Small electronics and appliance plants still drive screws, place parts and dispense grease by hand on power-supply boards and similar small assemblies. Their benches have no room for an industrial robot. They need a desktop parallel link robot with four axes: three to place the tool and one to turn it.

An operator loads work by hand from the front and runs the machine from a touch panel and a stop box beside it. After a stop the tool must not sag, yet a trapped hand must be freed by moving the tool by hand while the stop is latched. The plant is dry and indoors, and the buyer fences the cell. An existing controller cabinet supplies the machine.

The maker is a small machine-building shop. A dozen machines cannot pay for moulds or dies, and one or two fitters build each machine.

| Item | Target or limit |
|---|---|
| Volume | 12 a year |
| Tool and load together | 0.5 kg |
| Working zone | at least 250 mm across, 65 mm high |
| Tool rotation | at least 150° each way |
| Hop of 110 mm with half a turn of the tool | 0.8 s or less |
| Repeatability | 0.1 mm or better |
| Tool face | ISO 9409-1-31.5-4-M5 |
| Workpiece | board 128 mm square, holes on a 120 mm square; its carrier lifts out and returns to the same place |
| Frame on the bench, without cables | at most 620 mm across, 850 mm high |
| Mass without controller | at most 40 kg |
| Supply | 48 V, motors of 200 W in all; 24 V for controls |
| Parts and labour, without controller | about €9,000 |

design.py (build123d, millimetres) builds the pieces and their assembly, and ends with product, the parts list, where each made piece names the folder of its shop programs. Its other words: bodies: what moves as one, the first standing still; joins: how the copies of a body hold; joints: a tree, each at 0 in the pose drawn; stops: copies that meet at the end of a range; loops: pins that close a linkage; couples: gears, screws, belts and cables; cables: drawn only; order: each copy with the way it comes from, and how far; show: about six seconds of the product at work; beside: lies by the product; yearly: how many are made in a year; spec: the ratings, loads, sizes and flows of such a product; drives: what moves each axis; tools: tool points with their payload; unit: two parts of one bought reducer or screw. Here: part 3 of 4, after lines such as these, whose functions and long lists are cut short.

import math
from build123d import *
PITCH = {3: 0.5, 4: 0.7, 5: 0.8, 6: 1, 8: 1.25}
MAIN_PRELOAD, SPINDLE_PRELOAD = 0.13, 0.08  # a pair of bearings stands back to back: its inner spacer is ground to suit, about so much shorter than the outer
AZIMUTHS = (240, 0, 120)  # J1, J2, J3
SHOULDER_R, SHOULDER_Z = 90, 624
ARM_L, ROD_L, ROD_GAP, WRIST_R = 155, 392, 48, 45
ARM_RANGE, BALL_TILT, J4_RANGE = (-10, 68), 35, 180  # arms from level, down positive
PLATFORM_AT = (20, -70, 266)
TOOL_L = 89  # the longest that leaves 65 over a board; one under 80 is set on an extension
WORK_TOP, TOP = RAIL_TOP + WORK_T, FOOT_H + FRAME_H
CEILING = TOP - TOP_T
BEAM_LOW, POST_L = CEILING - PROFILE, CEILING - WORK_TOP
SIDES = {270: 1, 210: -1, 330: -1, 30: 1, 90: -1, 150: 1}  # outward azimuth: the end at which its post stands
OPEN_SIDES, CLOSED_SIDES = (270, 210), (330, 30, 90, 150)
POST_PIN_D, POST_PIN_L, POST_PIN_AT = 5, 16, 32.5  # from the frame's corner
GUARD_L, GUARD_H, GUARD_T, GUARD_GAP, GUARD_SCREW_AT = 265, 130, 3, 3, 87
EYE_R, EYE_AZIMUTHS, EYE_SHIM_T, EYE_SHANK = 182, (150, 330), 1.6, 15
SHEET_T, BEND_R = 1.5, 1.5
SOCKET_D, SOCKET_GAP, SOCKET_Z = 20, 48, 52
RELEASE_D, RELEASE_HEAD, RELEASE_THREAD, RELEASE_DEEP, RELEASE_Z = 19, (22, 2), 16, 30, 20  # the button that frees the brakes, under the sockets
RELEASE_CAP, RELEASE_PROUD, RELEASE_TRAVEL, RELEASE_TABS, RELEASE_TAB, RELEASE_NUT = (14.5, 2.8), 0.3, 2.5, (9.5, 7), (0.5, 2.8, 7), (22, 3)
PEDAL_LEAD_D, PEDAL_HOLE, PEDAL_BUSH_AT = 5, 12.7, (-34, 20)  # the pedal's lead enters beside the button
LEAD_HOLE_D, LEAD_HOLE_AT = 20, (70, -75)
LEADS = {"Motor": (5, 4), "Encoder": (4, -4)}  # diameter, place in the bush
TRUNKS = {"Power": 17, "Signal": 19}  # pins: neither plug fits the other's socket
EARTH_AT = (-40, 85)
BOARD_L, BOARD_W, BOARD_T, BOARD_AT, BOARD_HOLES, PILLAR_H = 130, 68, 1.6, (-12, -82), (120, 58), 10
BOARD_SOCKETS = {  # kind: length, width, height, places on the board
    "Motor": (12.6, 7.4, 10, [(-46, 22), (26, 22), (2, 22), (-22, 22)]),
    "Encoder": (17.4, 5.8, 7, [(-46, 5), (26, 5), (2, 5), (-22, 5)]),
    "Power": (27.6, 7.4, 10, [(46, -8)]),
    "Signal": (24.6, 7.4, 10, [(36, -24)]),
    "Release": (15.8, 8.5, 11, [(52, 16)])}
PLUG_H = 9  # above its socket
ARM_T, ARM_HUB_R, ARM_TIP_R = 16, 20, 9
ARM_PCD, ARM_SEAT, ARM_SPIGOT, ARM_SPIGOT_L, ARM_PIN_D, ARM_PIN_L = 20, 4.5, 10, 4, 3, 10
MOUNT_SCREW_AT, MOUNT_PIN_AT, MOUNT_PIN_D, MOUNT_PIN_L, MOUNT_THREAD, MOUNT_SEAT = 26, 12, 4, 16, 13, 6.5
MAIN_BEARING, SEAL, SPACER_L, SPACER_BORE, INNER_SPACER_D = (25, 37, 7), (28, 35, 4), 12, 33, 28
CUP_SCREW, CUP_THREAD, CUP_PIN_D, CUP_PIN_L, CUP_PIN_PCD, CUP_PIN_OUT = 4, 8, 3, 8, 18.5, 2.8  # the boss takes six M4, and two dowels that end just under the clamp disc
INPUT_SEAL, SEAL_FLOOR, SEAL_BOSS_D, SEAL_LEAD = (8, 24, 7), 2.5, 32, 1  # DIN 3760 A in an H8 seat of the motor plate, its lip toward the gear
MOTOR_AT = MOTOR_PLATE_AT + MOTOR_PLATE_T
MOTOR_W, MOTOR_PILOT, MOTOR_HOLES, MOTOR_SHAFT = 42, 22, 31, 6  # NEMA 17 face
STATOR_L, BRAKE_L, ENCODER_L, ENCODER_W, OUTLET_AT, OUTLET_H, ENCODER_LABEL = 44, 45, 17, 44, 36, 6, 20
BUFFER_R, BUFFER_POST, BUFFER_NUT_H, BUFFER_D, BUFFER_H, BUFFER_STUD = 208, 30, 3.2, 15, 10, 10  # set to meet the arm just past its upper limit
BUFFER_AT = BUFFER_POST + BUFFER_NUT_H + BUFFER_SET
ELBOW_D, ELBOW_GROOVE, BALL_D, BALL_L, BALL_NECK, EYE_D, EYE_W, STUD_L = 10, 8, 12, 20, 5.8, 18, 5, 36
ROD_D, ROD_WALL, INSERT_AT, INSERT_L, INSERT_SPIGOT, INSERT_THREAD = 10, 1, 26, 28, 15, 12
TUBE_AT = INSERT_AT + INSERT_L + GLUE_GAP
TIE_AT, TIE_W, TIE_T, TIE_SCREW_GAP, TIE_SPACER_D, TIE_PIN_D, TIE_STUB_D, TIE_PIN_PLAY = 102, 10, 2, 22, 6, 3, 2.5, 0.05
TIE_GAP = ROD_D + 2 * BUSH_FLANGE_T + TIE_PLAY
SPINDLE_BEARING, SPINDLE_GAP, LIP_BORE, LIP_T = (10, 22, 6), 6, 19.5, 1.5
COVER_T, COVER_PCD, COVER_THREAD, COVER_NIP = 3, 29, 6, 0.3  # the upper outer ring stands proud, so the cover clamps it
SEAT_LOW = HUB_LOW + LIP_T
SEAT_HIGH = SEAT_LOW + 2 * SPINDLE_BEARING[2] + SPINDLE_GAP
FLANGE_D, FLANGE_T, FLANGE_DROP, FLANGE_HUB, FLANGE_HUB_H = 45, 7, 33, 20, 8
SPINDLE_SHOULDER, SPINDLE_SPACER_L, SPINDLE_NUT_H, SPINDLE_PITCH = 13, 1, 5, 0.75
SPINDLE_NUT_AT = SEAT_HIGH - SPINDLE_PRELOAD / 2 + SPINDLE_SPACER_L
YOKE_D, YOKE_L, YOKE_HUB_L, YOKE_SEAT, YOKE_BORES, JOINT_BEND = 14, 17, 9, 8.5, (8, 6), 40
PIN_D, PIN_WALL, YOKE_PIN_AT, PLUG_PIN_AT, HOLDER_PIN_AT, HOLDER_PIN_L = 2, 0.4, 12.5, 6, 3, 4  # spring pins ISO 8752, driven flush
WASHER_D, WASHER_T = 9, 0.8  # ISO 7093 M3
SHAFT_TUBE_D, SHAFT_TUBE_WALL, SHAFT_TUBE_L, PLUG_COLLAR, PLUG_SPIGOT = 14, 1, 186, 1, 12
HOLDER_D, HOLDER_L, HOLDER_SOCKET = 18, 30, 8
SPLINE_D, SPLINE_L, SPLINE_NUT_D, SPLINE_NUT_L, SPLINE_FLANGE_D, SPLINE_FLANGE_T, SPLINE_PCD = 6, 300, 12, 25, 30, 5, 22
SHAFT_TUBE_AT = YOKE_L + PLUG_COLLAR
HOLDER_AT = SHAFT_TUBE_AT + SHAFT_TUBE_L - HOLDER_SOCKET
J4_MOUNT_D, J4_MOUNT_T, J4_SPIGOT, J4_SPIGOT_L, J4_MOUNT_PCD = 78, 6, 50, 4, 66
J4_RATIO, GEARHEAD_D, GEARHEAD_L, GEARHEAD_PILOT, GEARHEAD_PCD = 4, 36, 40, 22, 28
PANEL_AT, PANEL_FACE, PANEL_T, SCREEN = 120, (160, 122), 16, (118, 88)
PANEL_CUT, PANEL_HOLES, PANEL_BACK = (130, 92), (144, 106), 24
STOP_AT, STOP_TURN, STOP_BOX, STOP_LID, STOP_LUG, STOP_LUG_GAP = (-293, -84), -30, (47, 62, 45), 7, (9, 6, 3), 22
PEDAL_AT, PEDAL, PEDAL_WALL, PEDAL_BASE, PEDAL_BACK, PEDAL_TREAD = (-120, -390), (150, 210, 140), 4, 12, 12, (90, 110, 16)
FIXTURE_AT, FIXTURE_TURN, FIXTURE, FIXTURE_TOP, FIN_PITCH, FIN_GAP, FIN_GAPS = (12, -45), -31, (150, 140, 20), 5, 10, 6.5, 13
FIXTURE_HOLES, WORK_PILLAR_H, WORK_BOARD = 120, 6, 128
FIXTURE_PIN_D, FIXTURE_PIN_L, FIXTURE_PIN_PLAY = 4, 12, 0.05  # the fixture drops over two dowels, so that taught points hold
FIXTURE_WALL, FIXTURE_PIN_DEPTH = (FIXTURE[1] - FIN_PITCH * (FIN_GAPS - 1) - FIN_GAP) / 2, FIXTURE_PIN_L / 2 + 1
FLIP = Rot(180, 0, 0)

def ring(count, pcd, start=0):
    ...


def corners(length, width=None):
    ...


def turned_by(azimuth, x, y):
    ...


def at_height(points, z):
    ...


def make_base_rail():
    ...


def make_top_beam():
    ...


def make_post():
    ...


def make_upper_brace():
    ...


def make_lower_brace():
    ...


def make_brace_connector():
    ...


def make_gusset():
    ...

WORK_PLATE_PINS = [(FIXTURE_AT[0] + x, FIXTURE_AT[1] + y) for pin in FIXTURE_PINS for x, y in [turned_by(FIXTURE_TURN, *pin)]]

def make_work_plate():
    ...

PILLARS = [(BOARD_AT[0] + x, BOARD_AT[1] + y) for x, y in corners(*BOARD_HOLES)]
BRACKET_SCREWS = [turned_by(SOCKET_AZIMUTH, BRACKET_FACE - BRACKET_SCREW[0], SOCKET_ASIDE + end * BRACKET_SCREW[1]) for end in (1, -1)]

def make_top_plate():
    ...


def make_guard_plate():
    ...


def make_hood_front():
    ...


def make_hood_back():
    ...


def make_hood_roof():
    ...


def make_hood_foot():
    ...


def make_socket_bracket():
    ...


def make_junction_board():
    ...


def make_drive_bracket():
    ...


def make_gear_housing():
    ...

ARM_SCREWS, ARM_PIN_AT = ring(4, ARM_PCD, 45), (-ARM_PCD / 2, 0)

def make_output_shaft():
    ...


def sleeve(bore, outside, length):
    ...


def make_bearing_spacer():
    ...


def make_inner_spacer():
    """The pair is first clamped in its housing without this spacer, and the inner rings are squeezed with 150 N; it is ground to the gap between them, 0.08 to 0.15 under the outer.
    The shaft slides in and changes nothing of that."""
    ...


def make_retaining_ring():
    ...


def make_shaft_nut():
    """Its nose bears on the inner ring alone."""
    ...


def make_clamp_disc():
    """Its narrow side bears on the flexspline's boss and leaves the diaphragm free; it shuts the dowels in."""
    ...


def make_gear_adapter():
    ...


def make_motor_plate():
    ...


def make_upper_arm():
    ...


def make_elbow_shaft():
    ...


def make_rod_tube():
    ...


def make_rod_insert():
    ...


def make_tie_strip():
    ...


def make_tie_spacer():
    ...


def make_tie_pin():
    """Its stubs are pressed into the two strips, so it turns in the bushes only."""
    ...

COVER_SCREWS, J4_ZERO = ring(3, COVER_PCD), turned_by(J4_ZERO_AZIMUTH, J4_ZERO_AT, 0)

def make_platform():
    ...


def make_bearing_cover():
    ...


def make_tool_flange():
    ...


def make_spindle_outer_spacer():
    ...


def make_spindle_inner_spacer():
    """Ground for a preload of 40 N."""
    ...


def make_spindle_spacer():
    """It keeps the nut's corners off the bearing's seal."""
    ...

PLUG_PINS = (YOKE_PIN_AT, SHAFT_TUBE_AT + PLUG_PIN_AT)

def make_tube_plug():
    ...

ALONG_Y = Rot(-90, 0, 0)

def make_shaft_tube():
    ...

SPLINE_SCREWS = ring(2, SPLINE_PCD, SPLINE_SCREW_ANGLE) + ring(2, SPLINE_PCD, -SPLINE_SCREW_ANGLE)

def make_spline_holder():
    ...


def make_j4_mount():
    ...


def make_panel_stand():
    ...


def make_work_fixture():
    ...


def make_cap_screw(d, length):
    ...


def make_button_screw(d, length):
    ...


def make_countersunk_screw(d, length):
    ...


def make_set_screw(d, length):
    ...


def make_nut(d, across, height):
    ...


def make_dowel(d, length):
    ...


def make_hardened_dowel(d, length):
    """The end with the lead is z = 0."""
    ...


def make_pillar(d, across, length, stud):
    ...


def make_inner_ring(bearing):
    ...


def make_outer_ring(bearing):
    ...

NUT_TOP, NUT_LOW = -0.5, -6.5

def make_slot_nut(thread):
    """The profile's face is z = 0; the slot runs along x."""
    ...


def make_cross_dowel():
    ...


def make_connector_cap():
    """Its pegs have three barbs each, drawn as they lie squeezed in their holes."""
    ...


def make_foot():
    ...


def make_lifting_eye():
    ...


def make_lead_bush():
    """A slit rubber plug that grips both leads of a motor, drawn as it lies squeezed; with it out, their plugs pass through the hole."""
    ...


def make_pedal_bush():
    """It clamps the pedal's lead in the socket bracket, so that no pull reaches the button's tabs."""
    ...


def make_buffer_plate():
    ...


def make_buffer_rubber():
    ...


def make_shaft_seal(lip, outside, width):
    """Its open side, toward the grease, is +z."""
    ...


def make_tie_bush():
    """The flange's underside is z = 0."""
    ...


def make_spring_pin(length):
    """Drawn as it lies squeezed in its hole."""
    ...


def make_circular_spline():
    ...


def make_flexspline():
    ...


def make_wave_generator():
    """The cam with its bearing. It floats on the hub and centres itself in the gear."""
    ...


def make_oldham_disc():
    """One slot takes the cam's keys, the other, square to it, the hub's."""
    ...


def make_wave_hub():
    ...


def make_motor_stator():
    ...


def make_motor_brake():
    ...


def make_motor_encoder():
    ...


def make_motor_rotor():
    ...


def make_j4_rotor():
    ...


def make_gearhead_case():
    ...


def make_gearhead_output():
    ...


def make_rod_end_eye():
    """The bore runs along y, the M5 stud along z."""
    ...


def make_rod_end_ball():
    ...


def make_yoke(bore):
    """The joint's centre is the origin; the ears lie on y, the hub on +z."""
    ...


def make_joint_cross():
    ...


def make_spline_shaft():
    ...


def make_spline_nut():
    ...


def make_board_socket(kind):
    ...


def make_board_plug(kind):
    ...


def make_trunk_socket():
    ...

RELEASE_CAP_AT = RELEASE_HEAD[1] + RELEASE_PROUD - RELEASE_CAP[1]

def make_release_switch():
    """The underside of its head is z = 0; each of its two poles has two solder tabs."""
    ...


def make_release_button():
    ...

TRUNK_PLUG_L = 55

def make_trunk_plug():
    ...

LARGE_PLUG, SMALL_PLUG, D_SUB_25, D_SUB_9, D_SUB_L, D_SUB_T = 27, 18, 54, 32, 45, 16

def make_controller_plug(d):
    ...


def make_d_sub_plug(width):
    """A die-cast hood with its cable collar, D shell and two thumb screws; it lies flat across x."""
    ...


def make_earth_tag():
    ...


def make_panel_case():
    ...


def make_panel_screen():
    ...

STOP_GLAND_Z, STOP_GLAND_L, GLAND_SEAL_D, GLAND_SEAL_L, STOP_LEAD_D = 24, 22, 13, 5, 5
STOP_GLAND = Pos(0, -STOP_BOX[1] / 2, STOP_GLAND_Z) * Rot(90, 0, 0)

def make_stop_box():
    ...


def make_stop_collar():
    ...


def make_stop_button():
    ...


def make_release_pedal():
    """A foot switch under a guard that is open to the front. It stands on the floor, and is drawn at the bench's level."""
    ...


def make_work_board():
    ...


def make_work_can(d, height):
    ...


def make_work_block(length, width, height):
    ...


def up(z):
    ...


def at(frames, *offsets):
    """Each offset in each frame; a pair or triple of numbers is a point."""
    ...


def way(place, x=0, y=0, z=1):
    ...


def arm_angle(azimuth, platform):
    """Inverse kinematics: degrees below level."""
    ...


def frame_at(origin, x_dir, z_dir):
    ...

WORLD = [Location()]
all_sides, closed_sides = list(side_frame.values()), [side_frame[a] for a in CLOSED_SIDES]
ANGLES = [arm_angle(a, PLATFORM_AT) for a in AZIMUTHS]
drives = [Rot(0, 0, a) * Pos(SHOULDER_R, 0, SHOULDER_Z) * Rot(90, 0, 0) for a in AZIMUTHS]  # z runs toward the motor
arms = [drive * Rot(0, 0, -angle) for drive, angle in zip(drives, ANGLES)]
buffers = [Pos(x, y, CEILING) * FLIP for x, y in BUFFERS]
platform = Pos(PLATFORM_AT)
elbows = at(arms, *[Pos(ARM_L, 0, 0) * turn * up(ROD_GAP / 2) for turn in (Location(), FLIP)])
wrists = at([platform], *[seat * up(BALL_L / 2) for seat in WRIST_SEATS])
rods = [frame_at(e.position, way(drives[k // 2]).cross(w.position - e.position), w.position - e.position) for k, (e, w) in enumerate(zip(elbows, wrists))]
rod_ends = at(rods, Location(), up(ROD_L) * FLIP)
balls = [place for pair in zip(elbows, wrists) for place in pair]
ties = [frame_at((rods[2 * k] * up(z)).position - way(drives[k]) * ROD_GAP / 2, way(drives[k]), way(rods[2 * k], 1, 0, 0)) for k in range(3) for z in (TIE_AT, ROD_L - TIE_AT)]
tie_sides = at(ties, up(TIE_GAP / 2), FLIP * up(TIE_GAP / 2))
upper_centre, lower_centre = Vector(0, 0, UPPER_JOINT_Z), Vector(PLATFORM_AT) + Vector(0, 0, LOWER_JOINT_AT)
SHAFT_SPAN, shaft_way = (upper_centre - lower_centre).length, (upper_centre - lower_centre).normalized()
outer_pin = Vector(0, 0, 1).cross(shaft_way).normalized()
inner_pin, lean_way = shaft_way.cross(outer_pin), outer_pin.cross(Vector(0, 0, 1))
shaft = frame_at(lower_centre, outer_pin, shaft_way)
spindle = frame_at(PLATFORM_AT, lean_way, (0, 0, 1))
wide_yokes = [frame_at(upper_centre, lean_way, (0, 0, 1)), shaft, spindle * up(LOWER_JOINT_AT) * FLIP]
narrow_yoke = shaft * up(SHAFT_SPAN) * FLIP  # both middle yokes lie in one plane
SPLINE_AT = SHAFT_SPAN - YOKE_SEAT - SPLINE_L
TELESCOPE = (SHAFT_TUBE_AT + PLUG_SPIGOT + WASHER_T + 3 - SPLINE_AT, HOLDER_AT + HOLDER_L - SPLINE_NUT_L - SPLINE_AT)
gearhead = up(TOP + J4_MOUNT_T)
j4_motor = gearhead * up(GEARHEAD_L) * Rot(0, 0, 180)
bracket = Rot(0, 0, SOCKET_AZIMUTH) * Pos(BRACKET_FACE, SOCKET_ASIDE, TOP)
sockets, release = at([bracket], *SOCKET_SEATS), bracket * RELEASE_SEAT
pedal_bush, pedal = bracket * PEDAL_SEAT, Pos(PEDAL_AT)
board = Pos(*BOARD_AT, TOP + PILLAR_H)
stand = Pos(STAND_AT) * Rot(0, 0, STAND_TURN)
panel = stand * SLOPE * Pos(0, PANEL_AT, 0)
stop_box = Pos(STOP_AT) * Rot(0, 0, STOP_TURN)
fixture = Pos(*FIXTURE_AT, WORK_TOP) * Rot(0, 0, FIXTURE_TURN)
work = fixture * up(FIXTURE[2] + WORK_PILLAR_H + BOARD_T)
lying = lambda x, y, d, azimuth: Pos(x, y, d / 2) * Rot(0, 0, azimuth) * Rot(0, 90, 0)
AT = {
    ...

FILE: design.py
    "Arm screw": at(arms, *[Pos(x, y, ARM_SEAT - ARM_T / 2) * FLIP for x, y in ARM_SCREWS]),
    "Elbow shaft": at(arms, (ARM_L, 0, 0)),
    "Elbow set screw": at(arms, Pos(ARM_L + ELBOW_GROOVE / 2 + 5, 0, 0) * Rot(0, 90, 0)),
    "Buffer post": buffers,
    "Buffer nut": at(buffers, up(BUFFER_POST)),
    "Buffer plate": at(buffers, up(BUFFER_AT)),
    "Buffer rubber": at(buffers, up(BUFFER_AT)),
    "Rod tube": at(rods, up(TUBE_AT)),
    "Rod insert": at(rod_ends, up(INSERT_AT)),
    "Rod lock nut": at(rod_ends, up(INSERT_AT - 2.5)),
    "Rod end eye": rod_ends,
    "Rod end ball": balls,
    "Rod end screw": at(balls, up(BALL_L / 2)),
    "Tie strip": tie_sides,
    "Tie spacer": at(ties, *at_height(ring(2, TIE_SCREW_GAP), -TIE_GAP / 2)),
    "Tie screw": at(tie_sides, *at_height(ring(2, TIE_SCREW_GAP), TIE_T)),
    "Tie pin": at(ties, *ring(2, ROD_GAP)),
    "Tie bush": at(rods, *[up(z) * Rot(0, side * 90, 0) * up(ROD_D / 2) for z in (TIE_AT, ROD_L - TIE_AT) for side in (1, -1)]),
    "Platform": [platform],
    "Spindle bearing outer ring": at([platform], up(SEAT_LOW), up(SEAT_HIGH - SPINDLE_BEARING[2])),
    "Spindle bearing inner ring": at([platform], up(SEAT_LOW + SPINDLE_PRELOAD / 2), up(SEAT_HIGH - SPINDLE_PRELOAD / 2 - SPINDLE_BEARING[2])),
    "Spindle outer spacer": [platform * up(SEAT_LOW + SPINDLE_BEARING[2])],
    "Spindle inner spacer": [platform * up(SEAT_LOW + SPINDLE_PRELOAD / 2 + SPINDLE_BEARING[2])],
    "Bearing cover": [platform * up(SEAT_HIGH)],
    "Cover screw": at([platform], *at_height(COVER_SCREWS, SEAT_HIGH + COVER_T)),
    "Tool flange": [spindle],
    "Spindle spacer": [spindle * up(SPINDLE_NUT_AT - SPINDLE_SPACER_L)],
    "Spindle nut": [spindle * up(SPINDLE_NUT_AT)],
    "Wide yoke": wide_yokes,
    "Narrow yoke": [narrow_yoke],
    "Joint cross": [shaft * up(SHAFT_SPAN), shaft],
    "Yoke pin": at([*wide_yokes, narrow_yoke], up(YOKE_PIN_AT) * ALONG_Y * up(-YOKE_D / 2)),
    "Plug pin": [shaft * up(PLUG_PINS[1]) * ALONG_Y * up(-SHAFT_TUBE_D / 2)],
    "Holder pin": [shaft * up(HOLDER_AT + HOLDER_PIN_AT) * ALONG_Y * up(HOLDER_D / 2 - HOLDER_PIN_L)],
    "Tube plug": [shaft],
    "Shaft tube": [shaft * up(SHAFT_TUBE_AT)],
    "Spline holder": [shaft * up(HOLDER_AT)],
    "Spline nut": [shaft * up(HOLDER_AT + HOLDER_L)],
    "Spline nut screw": at([shaft], *at_height(SPLINE_SCREWS, HOLDER_AT + HOLDER_L + SPLINE_FLANGE_T - 3)),
    "Spline shaft": [shaft * up(SPLINE_AT)],
    "Stop washer": [shaft * up(SPLINE_AT - WASHER_T)],
    "Stop screw": [shaft * up(SPLINE_AT - WASHER_T) * FLIP],
    "J4 mount": [up(TOP)],
    "J4 mount screw": at([gearhead], *ring(4, J4_MOUNT_PCD, 45)),
    "Gearhead screw": [Pos(x, y, TOP - J4_SPIGOT_L) * FLIP for x, y in ring(4, GEARHEAD_PCD, 45)],
    "Gearhead case": [gearhead],
    "Gearhead output": [frame_at(gearhead.position, lean_way, (0, 0, 1))],
    "J4 stator": [j4_motor],
    "J4 rotor": [j4_motor],
    "J4 encoder": [j4_motor * up(STATOR_L)],
    "Lead bush": [Rot(0, 0, a) * Pos(*LEAD_HOLE_AT, TOP) for a in AZIMUTHS],
    "Board pillar": at(WORLD, *at_height(PILLARS, TOP)),
    "Junction board": [board],
    "Board screw": at([board], *at_height(corners(*BOARD_HOLES), BOARD_T)),
    **{f"{kind} header": at([board], *at_height(places, BOARD_T)) for kind, (_, _, _, places) in BOARD_SOCKETS.items()},
    **{f"{kind} lead plug": at([board], *at_height(places, BOARD_T + height)) for kind, (_, _, height, places) in BOARD_SOCKETS.items()},
    "Socket bracket": [bracket],
    "Socket bracket screw": at(WORLD, *at_height(BRACKET_SCREWS, TOP + SHEET_T)),
    **{f"{kind} trunk {half}": [seat] for kind, seat in zip(TRUNKS, sockets) for half in ("socket", "plug")},
    "Trunk socket nut": at(sockets, up(-SHEET_T) * FLIP),
    "Release switch": [release],
    "Release button": [release * up(RELEASE_CAP_AT)],
    "Release switch nut": [release * up(-SHEET_T) * FLIP],
    "Pedal bush": [pedal_bush],
    "Earth tag": [Pos(*EARTH_AT, TOP) * Rot(0, 0, -20)],
    "Earth screw": [Pos(*EARTH_AT, TOP + 0.8)],
    "Power controller plug": [lying(-300, 190, LARGE_PLUG, 250)],
    "Signal controller plug": [lying(-348, 205, D_SUB_T, 250)],
    "Panel controller plug": [lying(-398, 222, D_SUB_T, 250)],
    "Small controller plug": [lying(-420, 10, SMALL_PLUG, 70)],
    "Panel stand": [stand],
    "Panel case": [panel],
    "Panel screen": [panel * Pos(0, 2, PANEL_T - 3)],
    "Panel screw": at([panel * up(-SHEET_T) * FLIP], *corners(*PANEL_HOLES)),
    "Stop box": [stop_box],
    "Stop gland seal": [stop_box * STOP_GLAND * up(STOP_GLAND_L - GLAND_SEAL_L)],
    "Stop collar": [stop_box * up(STOP_BOX[2])],
    "Stop button": [stop_box * up(STOP_BOX[2])],
    "Release pedal": [pedal],
    "Work fixture": [fixture],
    "Fixture dowel": at(WORLD, *at_height(WORK_PLATE_PINS, WORK_TOP - FIXTURE_PIN_L / 2)),
    "Work pillar": at([fixture], *at_height(corners(FIXTURE_HOLES), FIXTURE[2])),
    "Work board": [work * up(-BOARD_T)],
    "Work screw": at([work], *corners(FIXTURE_HOLES)),
    "Work capacitor": at([work], (-50, -48), (-35, -50), (-21, -52), (36, -45)),
    "Work choke": at([work], (15, -42)),
    "Work film capacitor": at([work], (-8, -48)),
    "Work relay": at([work], (-35, 20), (-42, -15)),
    "Work connector": at([work], (57, -42), (57, 32)),
    "Work transformer": at([work], (22, 8)),
}


def copies(piece, name):
    return [place * piece for place in AT[name]]


if __name__ == "__main__":
    assembly = Compound(children=[
        *copies(make_base_rail(), "Base rail"),  # Base rail
        *copies(make_slot_nut(6), "Rail nut"),  # Rail nut
        *copies(make_foot(), "Foot"),  # Foot
        *copies(make_work_plate(), "Work plate"),  # Work plate
        *copies(make_countersunk_screw(6, 16), "Work plate screw"),  # Work plate screw
        *copies(make_post(), "Post"),  # Post
        *copies(make_dowel(POST_PIN_D, POST_PIN_L), "Post dowel"),  # Post dowel
        *copies(make_slot_nut(6), "Post nut"),  # Post nut
        *copies(make_gusset(), "Gusset"),  # Gusset
        *copies(make_cap_screw(6, 25), "Gusset base screw"),  # Gusset base screw
        *copies(make_cap_screw(6, 16), "Gusset screw"),  # Gusset screw
        *copies(make_top_beam(), "Top beam"),  # Top beam
        *copies(make_slot_nut(6), "Beam nut"),  # Beam nut
        *copies(make_slot_nut(4), "Guard nut"),  # Guard nut
        *copies(make_top_plate(), "Top plate"),  # Top plate
        *copies(make_countersunk_screw(6, 20), "Top plate screw"),  # Top plate screw
        *copies(make_upper_brace(), "Upper brace"),  # Upper brace
        *copies(make_lower_brace(), "Lower brace"),  # Lower brace
        *copies(make_brace_connector(), "Brace connector"),  # Brace connector
        *copies(make_cross_dowel(), "Cross dowel"),  # Cross dowel
        *copies(make_button_screw(6, 25), "Brace screw"),  # Brace screw
        *copies(make_connector_cap(), "Connector cap"),  # Connector cap
        *copies(make_cap_screw(6, 25), "Connector screw"),  # Connector screw
        *copies(make_cap_screw(6, 35), "Connector base screw"),  # Connector base screw
        *copies(make_guard_plate(), "Guard plate"),  # Guard plate
        *copies(sleeve(4.3, 12, GUARD_GAP), "Guard spacer"),  # Guard spacer
        *copies(make_button_screw(4, 12), "Guard screw"),  # Guard screw
        *copies(sleeve(8.4, 16, EYE_SHIM_T), "Eye shim"),  # Eye shim
        *copies(make_lifting_eye(), "Lifting eye"),  # Lifting eye
        *copies(make_hood_foot(), "Hood foot"),  # Hood foot
        *copies(make_hood_front(), "Hood front"),  # Hood front
        *copies(make_hood_back(), "Hood back"),  # Hood back
        *copies(make_hood_roof(), "Hood roof"),  # Hood roof
        *copies(make_countersunk_screw(3, 10), "Hood screw"),  # Hood screw
        *copies(make_drive_bracket(), "Drive bracket"),  # Drive bracket
        *copies(make_dowel(MOUNT_PIN_D, MOUNT_PIN_L), "Bracket dowel"),  # Bracket dowel
        *copies(make_cap_screw(6, 16), "Bracket screw"),  # Bracket screw
        *copies(make_gear_housing(), "Gear housing"),  # Gear housing
        *copies(make_cap_screw(5, 20), "Housing screw"),  # Housing screw
        *copies(make_shaft_seal(*SEAL), "Shaft seal"),  # Shaft seal
        *copies(make_outer_ring(MAIN_BEARING), "Main bearing outer ring"),  # Main bearing outer ring
        *copies(make_inner_ring(MAIN_BEARING), "Main bearing inner ring"),  # Main bearing inner ring
        *copies(make_bearing_spacer(), "Bearing spacer"),  # Bearing spacer
        *copies(make_inner_spacer(), "Inner spacer"),  # Inner spacer
        *copies(make_retaining_ring(), "Retaining ring"),  # Retaining ring
        *copies(make_output_shaft(), "Output shaft"),  # Output shaft
        *copies(make_shaft_nut(), "Shaft nut"),  # Shaft nut
        *copies(make_clamp_disc(), "Clamp disc"),  # Clamp disc
        *copies(make_flexspline(), "Flexspline"),  # Flexspline
        *copies(make_cap_screw(CUP_SCREW, 12), "Flexspline screw"),  # Flexspline screw
        *copies(make_hardened_dowel(CUP_PIN_D, CUP_PIN_L), "Flexspline dowel"),  # Flexspline dowel
        *copies(make_circular_spline(), "Circular spline"),  # Circular spline
        *copies(make_wave_generator(), "Wave generator"),  # Wave generator
        *copies(make_oldham_disc(), "Oldham disc"),  # Oldham disc
        *copies(make_wave_hub(), "Wave generator hub"),  # Wave generator hub
        *copies(make_set_screw(3, 4), "Wave generator screw"),  # Wave generator screw
        *copies(sleeve(3.2, WASHER_D, WASHER_T), "Rotor end washer"),  # Rotor end washer
        *copies(make_cap_screw(3, 6), "Rotor end screw"),  # Rotor end screw
        *copies(make_gear_adapter(), "Gear adapter"),  # Gear adapter
        *copies(make_cap_screw(3, 20), "Adapter screw"),  # Adapter screw
        *copies(make_motor_plate(), "Motor plate"),  # Motor plate
        *copies(make_shaft_seal(*INPUT_SEAL), "Input seal"),  # Input seal
        *copies(make_cap_screw(4, 16), "Motor plate screw"),  # Motor plate screw
        *copies(make_cap_screw(3, 8), "Motor screw"),  # Motor screw
        *copies(make_motor_stator(), "Motor stator"),  # Motor stator
        *copies(make_motor_rotor(), "Motor rotor"),  # Motor rotor

        *copies(make_motor_brake(), "Motor brake"),  # Motor brake
        *copies(make_motor_encoder(), "Motor encoder"),  # Motor encoder
        *copies(make_upper_arm(), "Upper arm"),  # Upper arm
        *copies(make_dowel(ARM_PIN_D, ARM_PIN_L), "Arm dowel"),  # Arm dowel
        *copies(make_cap_screw(4, 20), "Arm screw"),  # Arm screw
        *copies(make_elbow_shaft(), "Elbow shaft"),  # Elbow shaft
        *copies(make_set_screw(4, 5), "Elbow set screw"),  # Elbow set screw
        *copies(make_pillar(4, 7, BUFFER_POST, 8), "Buffer post"),  # Buffer post
        *copies(make_nut(4, 7, BUFFER_NUT_H), "Buffer nut"),  # Buffer nut
        *copies(make_buffer_plate(), "Buffer plate"),  # Buffer plate
        *copies(make_buffer_rubber(), "Buffer rubber"),  # Buffer rubber
        *copies(make_rod_tube(), "Rod tube"),  # Rod tube
        *copies(make_rod_insert(), "Rod insert"),  # Rod insert
        *copies(make_nut(5, 8, 2.5), "Rod lock nut"),  # Rod lock nut
        *copies(make_rod_end_eye(), "Rod end eye"),  # Rod end eye
        *copies(make_rod_end_ball(), "Rod end ball"),  # Rod end ball
        *copies(make_cap_screw(4, 30), "Rod end screw"),  # Rod end screw
        *copies(make_tie_strip(), "Tie strip"),  # Tie strip
        *copies(make_tie_spacer(), "Tie spacer"),  # Tie spacer
        *copies(make_button_screw(3, 6), "Tie screw"),  # Tie screw
        *copies(make_tie_pin(), "Tie pin"),  # Tie pin
        *copies(make_tie_bush(), "Tie bush"),  # Tie bush
        *copies(make_platform(), "Platform"),  # Platform
        *copies(make_outer_ring(SPINDLE_BEARING), "Spindle bearing outer ring"),  # Spindle bearing outer ring
        *copies(make_inner_ring(SPINDLE_BEARING), "Spindle bearing inner ring"),  # Spindle bearing inner ring
        *copies(make_spindle_outer_spacer(), "Spindle outer spacer"),  # Spindle outer spacer
        *copies(make_spindle_inner_spacer(), "Spindle inner spacer"),  # Spindle inner spacer
        *copies(make_bearing_cover(), "Bearing cover"),  # Bearing cover
        *copies(make_button_screw(3, 8), "Cover screw"),  # Cover screw
        *copies(make_tool_flange(), "Tool flange"),  # Tool flange
        *copies(make_spindle_spacer(), "Spindle spacer"),  # Spindle spacer
        *copies(make_nut(SPINDLE_BEARING[0], 16, SPINDLE_NUT_H), "Spindle nut"),  # Spindle nut
        *copies(make_yoke(YOKE_BORES[0]), "Wide yoke"),  # Wide yoke
        *copies(make_yoke(YOKE_BORES[1]), "Narrow yoke"),  # Narrow yoke
        *copies(make_joint_cross(), "Joint cross"),  # Joint cross
        *copies(make_spring_pin(YOKE_D), "Yoke pin"),  # Yoke pin
        *copies(make_spring_pin(SHAFT_TUBE_D), "Plug pin"),  # Plug pin
        *copies(make_spring_pin(HOLDER_PIN_L), "Holder pin"),  # Holder pin
        *copies(make_tube_plug(), "Tube plug"),  # Tube plug
        *copies(make_shaft_tube(), "Shaft tube"),  # Shaft tube
        *copies(make_spline_holder(), "Spline holder"),  # Spline holder
        *copies(make_spline_nut(), "Spline nut"),  # Spline nut
        *copies(make_cap_screw(3, 6), "Spline nut screw"),  # Spline nut screw
        *copies(make_spline_shaft(), "Spline shaft"),  # Spline shaft
        *copies(sleeve(3.2, WASHER_D, WASHER_T), "Stop washer"),  # Stop washer
        *copies(make_cap_screw(3, 6), "Stop screw"),  # Stop screw
        *copies(make_j4_mount(), "J4 mount"),  # J4 mount
        *copies(make_cap_screw(5, 16), "J4 mount screw"),  # J4 mount screw
        *copies(make_cap_screw(3, 16), "Gearhead screw"),  # Gearhead screw
        *copies(make_gearhead_case(), "Gearhead case"),  # Gearhead case
        *copies(make_gearhead_output(), "Gearhead output"),  # Gearhead output
        *copies(make_motor_stator(), "J4 stator"),  # J4 stator
        *copies(make_j4_rotor(), "J4 rotor"),  # J4 rotor
        *copies(make_motor_encoder(), "J4 encoder"),  # J4 encoder
        *copies(make_lead_bush(), "Lead bush"),  # Lead bush
        *copies(make_pillar(3, 5.5, PILLAR_H, 6), "Board pillar"),  # Board pillar
        *copies(make_junction_board(), "Junction board"),  # Junction board
        *copies(make_button_screw(3, 6), "Board screw"),  # Board screw
        *copies(make_board_socket("Motor"), "Motor header"),  # Motor header
        *copies(make_board_socket("Encoder"), "Encoder header"),  # Encoder header
        *copies(make_board_socket("Power"), "Power header"),  # Power header
        *copies(make_board_socket("Signal"), "Signal header"),  # Signal header
        *copies(make_board_socket("Release"), "Release header"),  # Release header
        *copies(make_board_plug("Motor"), "Motor lead plug"),  # Motor lead plug
        *copies(make_board_plug("Encoder"), "Encoder lead plug"),  # Encoder lead plug
        *copies(make_board_plug("Power"), "Power lead plug"),  # Power lead plug
        *copies(make_board_plug("Signal"), "Signal lead plug"),  # Signal lead plug
        *copies(make_board_plug("Release"), "Release lead plug"),  # Release lead plug
        *copies(make_socket_bracket(), "Socket bracket"),  # Socket bracket
        *copies(make_cap_screw(4, 10), "Socket bracket screw"),  # Socket bracket screw
        *copies(make_trunk_socket(), "Power trunk socket"),  # Power trunk socket
        *copies(make_trunk_socket(), "Signal trunk socket"),  # Signal trunk socket
        *copies(make_nut(SOCKET_D, 24, 4), "Trunk socket nut"),  # Trunk socket nut
        *copies(make_release_switch(), "Release switch"),  # Release switch
        *copies(make_release_button(), "Release button"),  # Release button
        *copies(make_nut(RELEASE_D, *RELEASE_NUT), "Release switch nut"),  # Release switch nut
        *copies(make_pedal_bush(), "Pedal bush"),  # Pedal bush
        *copies(make_trunk_plug(), "Power trunk plug"),  # Power trunk plug
        *copies(make_trunk_plug(), "Signal trunk plug"),  # Signal trunk plug
        *copies(make_earth_tag(), "Earth tag"),  # Earth tag
        *copies(make_cap_screw(4, 10), "Earth screw"),  # Earth screw
        *copies(make_controller_plug(LARGE_PLUG), "Power controller plug"),  # Power controller plug
        *copies(make_d_sub_plug(D_SUB_25), "Signal controller plug"),  # Signal controller plug
        *copies(make_d_sub_plug(D_SUB_9), "Panel controller plug"),  # Panel controller plug
        *copies(make_controller_plug(SMALL_PLUG), "Small controller plug"),  # Small controller plug
        *copies(make_panel_stand(), "Panel stand"),  # Panel stand
        *copies(make_panel_case(), "Panel case"),  # Panel case
        *copies(make_panel_screen(), "Panel screen"),  # Panel screen
        *copies(make_button_screw(3, 8), "Panel screw"),  # Panel screw
        *copies(make_stop_box(), "Stop box"),  # Stop box
        *copies(sleeve(STOP_LEAD_D, GLAND_SEAL_D, GLAND_SEAL_L), "Stop gland seal"),  # Stop gland seal
        *copies(make_stop_collar(), "Stop collar"),  # Stop collar
        *copies(make_stop_button(), "Stop button"),  # Stop button
        *copies(make_release_pedal(), "Release pedal"),  # Release pedal
        *copies(make_work_fixture(), "Work fixture"),  # Work fixture
        *copies(make_dowel(FIXTURE_PIN_D, FIXTURE_PIN_L), "Fixture dowel"),  # Fixture dowel
        *copies(make_pillar(3, 5.5, WORK_PILLAR_H, 6), "Work pillar"),  # Work pillar
        *copies(make_work_board(), "Work board"),  # Work board
        *copies(make_button_screw(3, 5), "Work screw"),  # Work screw
        *copies(make_work_can(11, 20), "Work capacitor"),  # Work capacitor
        *copies(make_work_can(26, 16), "Work choke"),  # Work choke
        *copies(make_work_block(10, 24, 22), "Work film capacitor"),  # Work film capacitor
        *copies(make_work_block(14, 18, 20), "Work relay"),  # Work relay
        *copies(make_work_block(10, 20, 16), "Work connector"),  # Work connector
        *copies(make_work_block(28, 24, 18), "Work transformer"),  # Work transformer
    ])


# ---- The product
def every(*pieces):
    return [f"{piece}-{k + 1}" for piece in pieces for k in range(len(AT[piece]))]


def share(k, parts, *pieces):
    """The copies that belong to one of several equal drives, rods, ties or sides."""
    return [name for piece in pieces for n in [len(AT[piece]) // parts] for name in every(piece)[k * n:(k + 1) * n]]


def place_of(copy):
    piece, _, number = copy.rpartition("-")
    return AT[piece][int(number) - 1]


def xyz(v):
    return [round(c, 5) for c in v]


def put(names, direction, travel):
    return {"put": names, "from": xyz(direction), "travel": travel}


def fit(names, travel, *direction):
    """Each copy comes along one of its own axes, +z unless given; those that come the same way share a step."""
    ways = {}
    for name in names:
        ways.setdefault(tuple(xyz(way(place_of(name), *direction))), []).append(name)
    return [put(same, key, travel) for key, same in ways.items()]


def fit_singly(names, travel):
    return [step for name in names for step in fit([name], travel)]


def built_aside(name, first, steps, direction, travel):
    return [{"group": name, "steps": [{"put": first}, *steps]}, put(["@" + name], direction, travel)]


def led_in(name, first, steps, *path):
    """A group that takes several moves, given from its place outward."""
    return [{"group": name, "steps": [{"put": first}, *steps]}, {"put": ["@" + name], "path": [xyz(move) for move in path]}]


UP, DOWN = (0, 0, 1), (0, 0, -1)
outward = lambda azimuth: (*turned_by(azimuth, 1, 0), 0)


def rail_steps(k):
    along, (near, far) = way(all_sides[k], 1, 0, 0), share(k, 6, "Rail nut")
    return built_aside(f"rail {k + 1}", share(k, 6, "Base rail"), [put([near], along, 90), put([far], -along, 90), put(share(k, 6, "Foot"), DOWN, 10)], UP, 50)


def post_steps(k):
    low, high = share(k, 3, "Post dowel")
    return built_aside(f"post {k + 1}", share(k, 3, "Post"), [put([low], DOWN, 15), put([high], UP, 15)], UP, 20)


def beam_steps(k, azimuth):
    """It goes in from outside, clear of its post, and is then pushed against it."""
    along, nuts = way(all_sides[k], 1, 0, 0), share(k, 6, "Beam nut", "Guard nut")
    near = [n for n in nuts if (place_of(n).position - all_sides[k].position).dot(along) > 0]
    steps = [put(near, along, 70), put([n for n in nuts if n not in near], -along, 70)]
    return led_in(f"beam {k + 1}", share(k, 6, "Top beam"), steps, -2 * along, 50 * Vector(outward(azimuth)))


def brace_steps(k, azimuth):
    ends = lambda piece: share(k, 10, piece)
    steps = fit(ends("Cross dowel"), 35, 0, 1, 0) + [put([node], way(place_of(screw)), 30) for node, screw in zip(ends("Brace connector"), ends("Brace screw"))]
    steps += fit(ends("Brace screw"), 45) + fit(ends("Connector cap"), 12, 0, -1, 0)
    return built_aside(f"brace {k + 1}", [every("Upper brace", "Lower brace")[k]], steps, outward(azimuth), 60)


def shoulder_steps(k):
    """The gear is greased as it is built: both seals' lips before their shafts go through; the teeth and the inside of the cup before the circular spline goes on;
    the wave generator's bearing and the Oldham coupling, and the rest of the charge in the cup, before the motor closes the chamber."""
    own, s = lambda *pieces: share(k, 3, *pieces), way(drives[k])
    bearings = list(zip(own("Main bearing outer ring"), own("Main bearing inner ring")))
    motor = [*built_aside(f"motor plate {k + 1}", own("Motor plate"), fit(own("Input seal"), 15), -s, 40), *fit(own("Motor screw"), 30),
             put(own("Wave generator", "Oldham disc", "Wave generator hub"), -s, 20), put(own("Rotor end washer"), -s, 10), *fit(own("Rotor end screw"), 15), *fit(own("Wave generator screw"), 30)]
    dowels = [put(own("Flexspline dowel"), s, 15), put(own("Arm dowel"), -s, 15)]  # pressed in on the bench, so that the balls carry none of that force
    arm = [put(own("Elbow shaft"), s, 30), *fit(own("Elbow set screw"), 10)]
    steps = [put(own("Shaft seal"), s, 70), put(list(bearings[0]), s, 70), put(own("Bearing spacer", "Inner spacer"), s, 70), put(list(bearings[1]), s, 50), put(own("Retaining ring"), s, 40),
             *built_aside(f"output shaft {k + 1}", own("Output shaft"), dowels, -s, 60), put(own("Shaft nut"), s, 40), put(own("Drive bracket"), -s, 50), *fit(own("Housing screw"), 55),
             put(own("Flexspline"), s, 40), put(own("Clamp disc"), s, 40), *fit(own("Flexspline screw"), 50), put(own("Circular spline"), s, 20), put(own("Gear adapter"), s, 20), *fit(own("Adapter screw"), 35),
             *built_aside(f"motor {k + 1}", own("Motor stator", "Motor rotor", "Motor brake", "Motor encoder"), motor, s, 35), *fit(own("Motor plate screw"), 130),
             *built_aside(f"arm {k + 1}", own("Upper arm"), arm, -s, 20), *fit(own("Arm screw"), 35), put(own("Bracket dowel"), UP, 15)]
    return built_aside(f"shoulder {k + 1}", own("Gear housing"), steps, DOWN, 130)


def buffer_steps(k):
    return built_aside(f"buffer {k + 1}", share(k, 3, "Buffer plate", "Buffer rubber"), [put(share(k, 3, "Buffer nut"), UP, 15)], DOWN, 20)


def rod_steps(k, direction):
    """Each eye is locked in its insert first. A jig then holds both balls 392 apart and square to the bushes while the glue cures."""
    own = lambda piece: share(k, 6, piece)
    steps = fit(own("Tie bush"), 10)
    for eye, ball, nut, insert in zip(own("Rod end eye"), own("Rod end ball"), own("Rod lock nut"), own("Rod insert")):
        steps += built_aside(eye.lower(), [eye, ball], fit([nut], 20) + fit([insert], 20), -way(place_of(eye)), 25)
    return built_aside(f"rod {k + 1}", own("Rod tube"), steps, direction, 25)


def forearm_steps(k):
    own, normal = lambda piece: share(k, 3, piece), way(ties[2 * k])
    strips, screws = own("Tie strip"), own("Tie screw")
    steps = [put(own("Tie pin"), normal, 20), put(own("Tie spacer"), normal, 15), *fit(screws[2:4] + screws[6:8], 12), *rod_steps(2 * k, normal), *rod_steps(2 * k + 1, normal),
             put(strips[::2], normal, 15), *fit(screws[0:2] + screws[4:6], 12)]
    out = normal if normal.dot(Vector(outward(AZIMUTHS[k]))) > 0 else -normal
    return built_aside(f"forearm {k + 1}", strips[1::2], steps, out, 40) + fit(own("Rod end screw"), 35)


j4_steps = [put(["J4 mount-1"], DOWN, 35), *fit(every("Gearhead screw"), 40), put(["Wide yoke-1", "Joint cross-1", "Narrow yoke-1"], DOWN, 20), *fit(["Yoke pin-1"], 45)]
spindle_bearings = [list(pair) for pair in zip(every("Spindle bearing outer ring"), every("Spindle bearing inner ring"))]
platform_steps = [put(spindle_bearings[0], UP, 30), put(every("Spindle outer spacer", "Spindle inner spacer"), UP, 25), put(spindle_bearings[1], UP, 20), put(["Tool flange-1"], DOWN, 45),
                  put(["Spindle spacer-1"], UP, 25), put(["Spindle nut-1"], UP, 20), put(["Bearing cover-1"], UP, 20), *fit(every("Cover screw"), 15)]
telescope_steps = [put(["Stop washer-1"], -shaft_way, 10), *fit(["Stop screw-1"], 15), put(["Spline holder-1"], -shaft_way, 160), *fit(every("Spline nut screw"), 20),
                   put(["Shaft tube-1"], -shaft_way, 135), *fit(["Holder pin-1"], 15), put(["Tube plug-1"], -shaft_way, 20), *fit(["Plug pin-1"], 20),
                   put(["Wide yoke-2", "Joint cross-2", "Wide yoke-3"], -shaft_way, 20), *fit(["Yoke pin-2"], 20), *built_aside("platform", ["Platform-1"], platform_steps, DOWN, 25), *fit(["Yoke pin-3"], 20)]
head_steps = [*fit(every("Eye shim"), 10), *fit(every("Lifting eye"), 20),
              *fit(every("Buffer post"), 45), *[step for k in range(3) for step in buffer_steps(k)], *[step for k in range(3) for step in shoulder_steps(k)], *fit(every("Bracket screw"), 30),
              *built_aside("J4 drive", every("Gearhead case", "Gearhead output", "J4 stator", "J4 rotor", "J4 encoder"), j4_steps, UP, 60), *fit(every("J4 mount screw"), 130),
              *built_aside("central shaft", ["Spline shaft-1", "Spline nut-1"], telescope_steps, -shaft_way, 110), *fit(["Yoke pin-4"], 20),
              *[step for k in range(3) for step in forearm_steps(k)]]
KINDS = tuple(BOARD_SOCKETS)
WORK_PARTS = ("Work capacitor", "Work choke", "Work film capacitor", "Work relay", "Work connector", "Work transformer")
socket_steps = [*fit(every(*[f"{kind} trunk socket" for kind in TRUNKS]), 25), *fit(every("Trunk socket nut"), 25), *fit(every("Release switch", "Release button"), 45), *fit(every("Release switch nut"), 45), *fit(every("Pedal bush"), 20)]
post_nuts, gusset_screws = every("Post nut"), every("Gusset screw")
order = [
    *[step for k in range(6) for step in rail_steps(k)], put(["Work plate-1"], UP, 20), *fit(every("Work plate screw"), 25),
    put(every("Fixture dowel"), UP, 15), *[step for k in range(3) for step in post_steps(k)], put(post_nuts[:6], UP, POST_L),
    put(every("Gusset")[:6], UP, 20), *fit(every("Gusset base screw"), 60), *fit(gusset_screws[:6], 60),
    put(post_nuts[6:10], UP, POST_L), put(post_nuts[10:16], UP, POST_L), put(post_nuts[16:], UP, POST_L),
    *[step for k, a in enumerate(CLOSED_SIDES) for step in brace_steps(6 + k, a)], *fit(every("Connector base screw") + every("Connector screw")[12:], 45),
    *built_aside("head", ["Top plate-1"], head_steps, UP, 480), *[step for k, a in enumerate(SIDES) for step in beam_steps(k, a)], *fit(every("Top plate screw"), 30),
    *[put([name], outward(a), 50) for name, a in zip(every("Gusset")[6:], SIDES)], *fit_singly(gusset_screws[6:], 30),
    *[step for k, a in enumerate(SIDES) for step in brace_steps(k, a)], *fit_singly(every("Connector screw")[:12], 45),
    *fit(every("Board pillar", "Earth tag"), 20), *fit(["Earth screw-1"], 20),
    *built_aside("board", ["Junction board-1"], fit(every(*[f"{kind} header" for kind in KINDS]), 15), UP, 130), *fit(every("Board screw"), 30),
    *built_aside("sockets", ["Socket bracket-1"], socket_steps, UP, 130), *fit(every("Socket bracket screw"), 30),
    *fit(every("Lead bush"), 20), *fit(every(*[f"{kind} lead plug" for kind in KINDS]), 30),
    *built_aside("hood", ["Hood foot-1"], [put(["Hood front-1"], UP, 10), put(["Hood back-1"], UP, 140), put(["Hood roof-1"], UP, 10)], UP, 140), *fit(every("Hood screw"), 150),
    *fit(every(*[f"{kind} trunk plug" for kind in TRUNKS]), 30), *fit(every("Guard spacer"), 10), *fit(every("Guard plate"), 20), *fit(every("Guard screw"), 20),
    *led_in("workpiece", ["Work fixture-1"], [*fit(every("Work pillar"), 15), *built_aside("work board", ["Work board-1"], fit(every(*WORK_PARTS), 10), UP, 10), *fit(every("Work screw"), 35)],
            FIXTURE_PIN_DEPTH * Vector(UP), 350 * Vector(outward(AZIMUTHS[0]))),
    *built_aside("touch panel", ["Panel stand-1"], [*fit(["Panel case-1", "Panel screen-1"], 40), *fit(every("Panel screw"), 15)], UP, 50),
    put(every("Stop box", "Stop gland seal", "Stop collar", "Stop button"), UP, 50), put(every("Release pedal"), UP, 50), put(every("Power controller plug", "Signal controller plug", "Panel controller plug", "Small controller plug"), UP, 40),
]

# The arms' ranges are those of each arm with the other two following: the rim of the workspace takes -8 to 65 degrees. The controller keeps the platform in a cylinder
# 280 across, from 140 to 215 above the work plate, and in smaller circles over and under that, also when one axis is jogged; one arm run alone to its lower end would
# drive the rods into the frame. Until the axes are zeroed on their gauge pins it gives creep speed only.
bodies, joints, loops = {"frame": ["Work plate-1"]}, [], []
for k, angle in enumerate(ANGLES):
    n, axis, balls_of = k + 1, xyz(-way(drives[k])), share(k, 3, "Rod end ball") + share(k, 3, "Rod end screw")
    bodies[f"arm {n}"] = share(k, 3, "Upper arm", "Arm dowel", "Arm screw", "Elbow shaft", "Elbow set screw", "Output shaft", "Main bearing inner ring", "Inner spacer", "Shaft nut", "Clamp disc", "Flexspline", "Flexspline screw",
                               "Flexspline dowel") + balls_of[::2]
    bodies[f"rotor {n}"] = share(k, 3, "Motor rotor", "Wave generator", "Oldham disc", "Wave generator hub", "Wave generator screw", "Rotor end washer", "Rotor end screw")
    joints += [{"name": f"J{n}", "type": "hinge", "on": "frame", "moves": f"arm {n}", "at": xyz(drives[k].position), "axis": axis, "range": [round(end - angle, 1) for end in ARM_RANGE]},
               {"name": f"J{n} rotor", "type": "hinge", "on": "frame", "moves": f"rotor {n}", "at": xyz((drives[k] * up(MOTOR_AT)).position), "axis": axis}]
    for j, side in ((2 * k, "a"), (2 * k + 1, "b")):
        bodies[f"rod {n}{side}"] = share(j, 6, "Rod tube", "Rod insert", "Rod lock nut", "Rod end eye", "Tie bush")
        swivel = {"tilt": [-BALL_TILT, BALL_TILT], "lean": [-BALL_TILT, BALL_TILT], "turn": [-90, 90]}
        joints.append({"name": f"elbow {n}{side}", "type": "ball", "on": f"arm {n}", "moves": f"rod {n}{side}", "at": xyz(elbows[j].position), "axis": axis, "range": swivel})
        if j:
            loops.append({"between": [f"rod {n}{side}", "platform"], "type": "ball", "at": xyz(wrists[j].position), "axis": axis})
        else:
            joints.append({"name": "wrist", "type": "ball", "on": "rod 1a", "moves": "platform", "at": xyz(wrists[j].position), "axis": axis, "range": swivel})
    for j, level in ((2 * k, "upper"), (2 * k + 1, "lower")):
        tie, pins = f"{level} tie {n}", at([ties[j]], *at_height(ring(2, ROD_GAP), (ROD_D - ROD_WALL) / 2))
        bodies[tie] = share(j, 6, "Tie strip", "Tie spacer", "Tie screw", "Tie pin")
        joints.append({"name": tie, "type": "hinge", "on": f"rod {n}a", "moves": tie, "at": xyz(pins[0].position), "axis": xyz(way(ties[j])), "range": [-45, 45]})
        loops.append({"between": [tie, f"rod {n}b"], "at": xyz(pins[1].position), "axis": xyz(way(ties[j]))})
bodies |= {
    "platform": every("Platform", "Spindle bearing outer ring", "Spindle outer spacer", "Bearing cover", "Cover screw") + every("Rod end ball", "Rod end screw")[1::2],
    "flange": every("Tool flange", "Spindle bearing inner ring", "Spindle inner spacer", "Spindle spacer", "Spindle nut") + ["Wide yoke-3", "Yoke pin-3"],
    "J4 rotor": ["J4 rotor-1"], "J4 output": ["Gearhead output-1", "Wide yoke-1", "Yoke pin-1"], "upper cross": ["Joint cross-1"], "lower cross": ["Joint cross-2"],
    "spline shaft": ["Narrow yoke-1", "Yoke pin-4", "Spline shaft-1", "Stop washer-1", "Stop screw-1"],
    "shaft tube": every("Shaft tube", "Tube plug", "Plug pin", "Spline holder", "Holder pin", "Spline nut", "Spline nut screw") + ["Wide yoke-2", "Yoke pin-2"],
    "release button": every("Release button"),
}
bend = [-JOINT_BEND, JOINT_BEND]
joints += [
    {"name": "J4", "type": "hinge", "on": "frame", "moves": "J4 output", "at": xyz(gearhead.position), "axis": UP, "range": [-J4_RANGE, J4_RANGE]},
    {"name": "J4 rotor", "type": "hinge", "on": "frame", "moves": "J4 rotor", "at": xyz(j4_motor.position), "axis": UP},
    {"name": "upper cross", "type": "hinge", "on": "J4 output", "moves": "upper cross", "at": xyz(upper_centre), "axis": xyz(outer_pin), "range": bend},
    {"name": "upper yoke", "type": "hinge", "on": "upper cross", "moves": "spline shaft", "at": xyz(upper_centre), "axis": xyz(inner_pin), "range": bend},
    {"name": "telescope", "type": "slide", "on": "spline shaft", "moves": "shaft tube", "at": xyz(place_of("Spline nut-1").position), "axis": xyz(-shaft_way), "range": xyz(TELESCOPE)},
    {"name": "lower cross", "type": "hinge", "on": "shaft tube", "moves": "lower cross", "at": xyz(lower_centre), "axis": xyz(inner_pin), "range": bend},
    {"name": "spindle", "type": "hinge", "on": "platform", "moves": "flange", "at": PLATFORM_AT, "axis": UP},
    {"name": "release button", "type": "slide", "on": "frame", "moves": "release button", "at": xyz(release.position), "axis": xyz(-way(release)), "range": [0, RELEASE_TRAVEL]},
]
loops += [{"between": ["lower cross", "flange"], "at": xyz(lower_centre + outer_pin * ear * (YOKE_D / 2 - 1.5)), "axis": xyz(outer_pin)} for ear in (1, -1)]


def joined(kind, first, second):
    """Every copy of the first piece to the copy of the second that it belongs to."""
    a, b = every(first), every(second)
    return [[name, b[k * len(b) // len(a)], kind] for k, name in enumerate(a)]


# Screws, set screws and nuts of the drives and of all that moves are set with medium thread locker; those of the strain wave gears are class 12.9.
# The faces between gear housing, circular spline, adapter, motor plate and motor have a liquid gasket. The gear housing is warmed to 80 C, and its bearings drop in.
# A lip seal shuts each end of the gear's chamber. It is packed with GREASE_GRAMS of strain wave grease (lithium soap, NLGI 2, as Harmonic Grease SK-2), renewed every 10000 h.
joins = [
    *joined("glue", "Foot", "Base rail"), *joined("press", "Connector cap", "Brace connector"), *joined("snap", "Lead bush", "Top plate"), *joined("snap", "Pedal bush", "Socket bracket"), *joined("press", "Bracket dowel", "Drive bracket"),
    *joined("press", "Shaft seal", "Gear housing"), *joined("press", "Main bearing outer ring", "Gear housing"), *joined("press", "Input seal", "Motor plate"),
    *joined("press", "Arm dowel", "Output shaft"), *joined("press", "Flexspline dowel", "Output shaft"), *joined("press", "Post dowel", "Post"), *joined("press", "Fixture dowel", "Work plate"),
    *joined("glue", "Rod insert", "Rod tube"), *joined("press", "Tie bush", "Rod tube"),
    *[[pin, strip, "press"] for k in range(len(ties)) for pin in share(k, 6, "Tie pin") for strip in share(k, 6, "Tie strip")],
    *[[nut, share(k, 6, "Top beam")[0], "clamp"] for k in range(len(OPEN_SIDES)) for nut in share(k, 6, "Guard nut")],  # no guard here: their spring clips keep them in place
    *joined("press", "Spindle bearing outer ring", "Platform"),
    *[[pin, part, "press"] for pin, *parts in zip(every("Yoke pin", "Plug pin", "Holder pin"), every("Wide yoke", "Narrow yoke", "Shaft tube", "Spline holder"),
                                                  every("Gearhead output", "Tube plug", "Tool flange", "Spline shaft", "Tube plug", "Shaft tube")) for part in parts],
    ["Tube plug-1", "Shaft tube-1", "glue"], ["Shaft tube-1", "Spline holder-1", "glue"],
    *[[wall, other, "weld"] for wall in ("Hood front-1", "Hood back-1") for other in ("Hood foot-1", "Hood roof-1")], ["Hood front-1", "Hood back-1", "weld"],  # TIG, dressed flush
    *[join for kind in KINDS for join in joined("solder", f"{kind} header", "Junction board")],
    *[join for kind in KINDS for join in joined("press", f"{kind} lead plug", f"{kind} header")],  # the plugs latch in their headers, and a thumb frees them
    *[join for part in WORK_PARTS for join in joined("solder", part, "Work board")], ["Work fixture-1", "Work plate-1", "rests"], ["Panel screen-1", "Panel case-1", "glue"],
]


def cable(d, finish, *points):
    """Each point is a place and the way that the cable runs there."""
    return {"d": d, "finish": finish, "through": [["frame", xyz(p), xyz(Vector(v).normalized())] for p, v in points]}


def point(frame, position, direction):
    return (frame * Pos(position)).position, way(frame, *direction)


def into(plug, start, height):
    """Over an arch from start and down into a plug on the board."""
    end = (place_of(plug) * up(PLUG_H)).position
    return [((*tuple((start + end) / 2)[:2], height), (*tuple(end - start)[:2], 0)), (end + Vector(0, 0, 4), DOWN), (end, DOWN)]


def motor_leads(k):
    frame, leads = Rot(0, 0, AZIMUTHS[k]), []
    for kind, station, width, height in (("Motor", OUTLET_AT, MOTOR_W + 2 * OUTLET_H, 790), ("Encoder", STATOR_L + BRAKE_L + ENCODER_L / 2, ENCODER_W + OUTLET_H, 802)):
        d, aside = LEADS[kind]
        hole = (LEAD_HOLE_AT[0] + aside, LEAD_HOLE_AT[1])
        way_up = [point(frame, (SHOULDER_R, -MOTOR_AT - station, SHOULDER_Z + width / 2), UP), point(frame, (SHOULDER_R + 2 * aside - 8, (hole[1] - MOTOR_AT - station) / 2, 674), (-0.2, 1, 0)),
                  point(frame, (*hole, CEILING - 2), UP), point(frame, (*hole, TOP + 30), UP)]
        arch = into(f"{kind} lead plug-{k + 1}", way_up[-1][0], height)
        if AZIMUTHS[k] == 120:  # round the J4 motor
            arch[0] = ((55 - aside, 5, height), (-0.1, -1, 0))
        leads.append(cable(d, "black rubber", *way_up, *arch))
    return leads


def j4_lead(kind, station, width):
    start, end = point(j4_motor, (0, width / 2, station), (0, 1, 0)), (place_of(f"{kind} lead plug-4") * up(PLUG_H)).position
    return cable(LEADS[kind][0], "black rubber", start, (end + Vector(0, 0, 12), DOWN), (end, DOWN))


def trunk(kind, d, *way_down):
    return cable(d, "black rubber", point(place_of(f"{kind} trunk plug-1"), (0, 0, TRUNK_PLUG_L), UP), *way_down, point(place_of(f"{kind} controller plug-1"), (0, 0, 0), UP))


WORK_WIRES = [("black plastic", (-35, 23, 20), (-39, 5), (-0.2, -1, 0), (-42, -18, 20)), ("red plastic", (-35, 17, 20), (-36, 3), (-0.2, -1, 0), (-42, -12, 20)),
              ("yellow plastic", (57, 29, 16), (54, -5), (0, -1, 0), (57, -39, 16)), ("red plastic", (57, 35, 16), (59, -5), (0, -1, 0), (57, -45, 16))]
COIL_AT, COIL_R = (-435, -115), 48
coil = [((COIL_AT[0] + x, COIL_AT[1] + y, 3 + k * 1.6), (y, -x, 0)) for k in range(10) for x, y in [turned_by(-90 - 90 * k, COIL_R + 12 - 1.6 * k, 0)]]

# Supplies; the 48 V and the 24 V, with their mains fuse, are in the controller's cabinet, which is left out:
#   48 V, 10 A: four servo amplifiers, 1.5 A rated and 4.5 A peak each. Their phases run through the power trunk (16 x 0.75 mm2, 0.5 under the hood) to header J1
#     of the junction board, and on by the four motor leads (J3 to J6, 6 x 0.34 mm2).
#   24 V, 1 A, switched: through two contacts of the safety relay, in series, and the signal trunk to pin 8 of header J2, fuse F2 and diode D5; it feeds the three brakes (0.25 A each)
#     on the motor leads. Q1 in their return frees them when the controller asks, and pin 14 reads it back before each start. D2 and D4 close them fast, against 20 V.
#   24 V, 1.5 A, which no stop cuts: through the signal trunk to pin 1 of header J2; by fuse F1 to the 5 V converter, and by fuse F3 and header J11 (4 x 0.5 mm2) to the release
#     button at the back of the hood. While that is held, one pole feeds the brakes past the safety relay and the other closes their return past Q1: they get 0.25 A each with
#     the stop latched and the 48 V off, and the platform is lifted by hand. The pedal's two poles lie in parallel with the button's, on its own tabs. D5 keeps this feed out of the relay's circuit. One welded pole frees nothing, and pin 14 finds it:
#     with Q1 off it must read 0 V while the relay is open, and 24 V once it has closed.
#   5 V, 0.5 A: made on the board for the four absolute encoders (J7 to J10); their data pairs return by the signal trunk, and a 3.6 V lithium cell,
#     behind diode D3 and resistor R3, keeps their turn counts.
#   The stop button's two contacts reach the safety relay by the grey lead; it cuts the 48 V and the brakes' 24 V. The touch panel has 24 V and data on its own lead,
#     whose D-sub plug can't be taken for the round one of the stop button.
#   The top plate is earthed from the power socket by a tag, whose screw sits in a thread that is masked from the anodising; each motor has an earth core in its lead.
cables = [
    *[lead for k in range(3) for lead in motor_leads(k)],
    j4_lead("Motor", OUTLET_AT, MOTOR_W + 2 * OUTLET_H), j4_lead("Encoder", STATOR_L + ENCODER_L / 2, ENCODER_W + OUTLET_H),
    *[cable(7, "black rubber", point(sockets[k], (0, 0, -14), DOWN), *into(f"{kind} lead plug-1", (sockets[k] * Pos(0, 0, -60)).position, 782 + 12 * k)) for k, kind in enumerate(TRUNKS)],
    cable(4, "black rubber", point(release, (0, 0, -RELEASE_DEEP - RELEASE_TAB[2]), DOWN), ((54, 22, TOP + 26), (-0.1, -1, 0.2)), ((46, -34, TOP + 52), (-0.1, -1, 0.4)),
          point(place_of("Release lead plug-1"), (0, 0, PLUG_H), DOWN)),
    cable(PEDAL_LEAD_D, "black rubber", point(release, (0, -5, 3 - RELEASE_DEEP - RELEASE_TAB[2]), (0, -1, 0)), point(pedal_bush, (0, 0, -9), UP), point(pedal_bush, (0, 0, 12), UP),
          ((200, 83, 742), (0.9, 0.4, 0)), ((249, 97, 688), DOWN), ((252, 92, 120), DOWN), ((292, 10, 4), (0.1, -1, 0)), ((236, -130, 4), (-0.5, -0.87, 0)), ((150, -264, 4), (-0.9, -0.4, 0)),
          point(pedal, (PEDAL[0] / 2, 80, PEDAL_BASE / 2), (-1, 0, 0))),
    cable(2.5, "green plastic", point(sockets[0], (0, 6, -14), DOWN), ((20, 50, TOP + 25), (-1, 0.2, -0.4)), point(AT["Earth tag"][0], (15, 0, 2), (-1, 0, 0))),
    trunk("Power", 12, ((184, 126, 761), (0, 1, -0.3)), ((182, 188, 722), (-0.1, 1, -1)), ((176, 226, 650), (-0.2, 0.4, -1)), ((160, 262, 540), (-0.3, 0.2, -1)), ((92, 272, 310), (-0.6, 0, -1)), ((-4, 268, 160), (-1, 0, -0.8)), ((-152, 268, 57), (-1, 0, -0.6)), ((-265, 250, 13), (-1, -0.6, 0))),
    trunk("Signal", 12, ((160, 168, 761), (0, 1, -0.3)), ((158, 224, 722), (-0.1, 1, -1)), ((154, 256, 650), (-0.2, 0.4, -1)), ((140, 280, 540), (-0.3, 0.2, -1)), ((78, 286, 310), (-0.5, 0, -1)), ((2, 284, 140), (-0.8, 0, -1)), ((-78, 284, 55), (-1, 0, -0.8)), ((-190, 300, 7), (-1, 0, 0)), ((-300, 280, 7), (-1, -0.7, 0))),
    cable(STOP_LEAD_D, "light grey plastic", point(stop_box, (0, -STOP_BOX[1] / 2 - STOP_GLAND_L, STOP_GLAND_Z), (0, -1, 0)), *coil, ((-452, -48, 10), (0.7, 1, 0)), point(AT["Small controller plug"][0], (0, 0, 0), UP)),
    *[cable(1.5, finish, point(work, start, UP), point(work, (*top, 42), across), point(work, end, DOWN)) for finish, start, top, across, end in WORK_WIRES],
    cable(6, "black rubber", point(panel, (0, 20, -PANEL_BACK), DOWN), point(stand, (0, 200, 3), (0, 1, 0)), ((330, -60, 3), (0, 1, 0)), ((200, 270, 3), (-1, 1, 0)), ((-200, 340, 3), (-1, 0, 0)), point(AT["Panel controller plug"][0], (0, 0, 0), UP)),
]


def go_to(x, y, z, turn, seconds):
    return {"move": {**{f"J{k + 1}": round(arm_angle(a, (x, y, z)) - ANGLES[k], 2) for k, a in enumerate(AZIMUTHS)}, "J4": turn}, "seconds": seconds}


def over_work(x, y, height, turn, seconds=0.6):
    return go_to(*tuple((work * Pos(x, y, height + TOOL_L + FLANGE_DROP)).position), turn, seconds)


def thread(d, start, end, male=False, pitch=None):
    return {"male": male, "d": d, "pitch": pitch or PITCH[d], "from": xyz(start), "to": xyz(end)}


def made(name, material, finish):
    return {"folder": name.lower().replace(" ", "_"), "material": material, "finish": finish, **({"threads": [FINE_THREADS[name]]} if name in FINE_THREADS else {})}


def unit(name, material, finish, grams, *threads, **more):
    return {"bought": name, "material": material, "finish": finish, "grams": grams, **({"threads": list(threads)} if threads else {}), **more}


def slot_nut(d):
    return unit(f"T-slot nut M{d} with spring clip, for 30 series profile, slot 8", "mild steel", "zinc steel", 7, thread(d, (0, 0, NUT_TOP), (0, 0, NUT_LOW)))
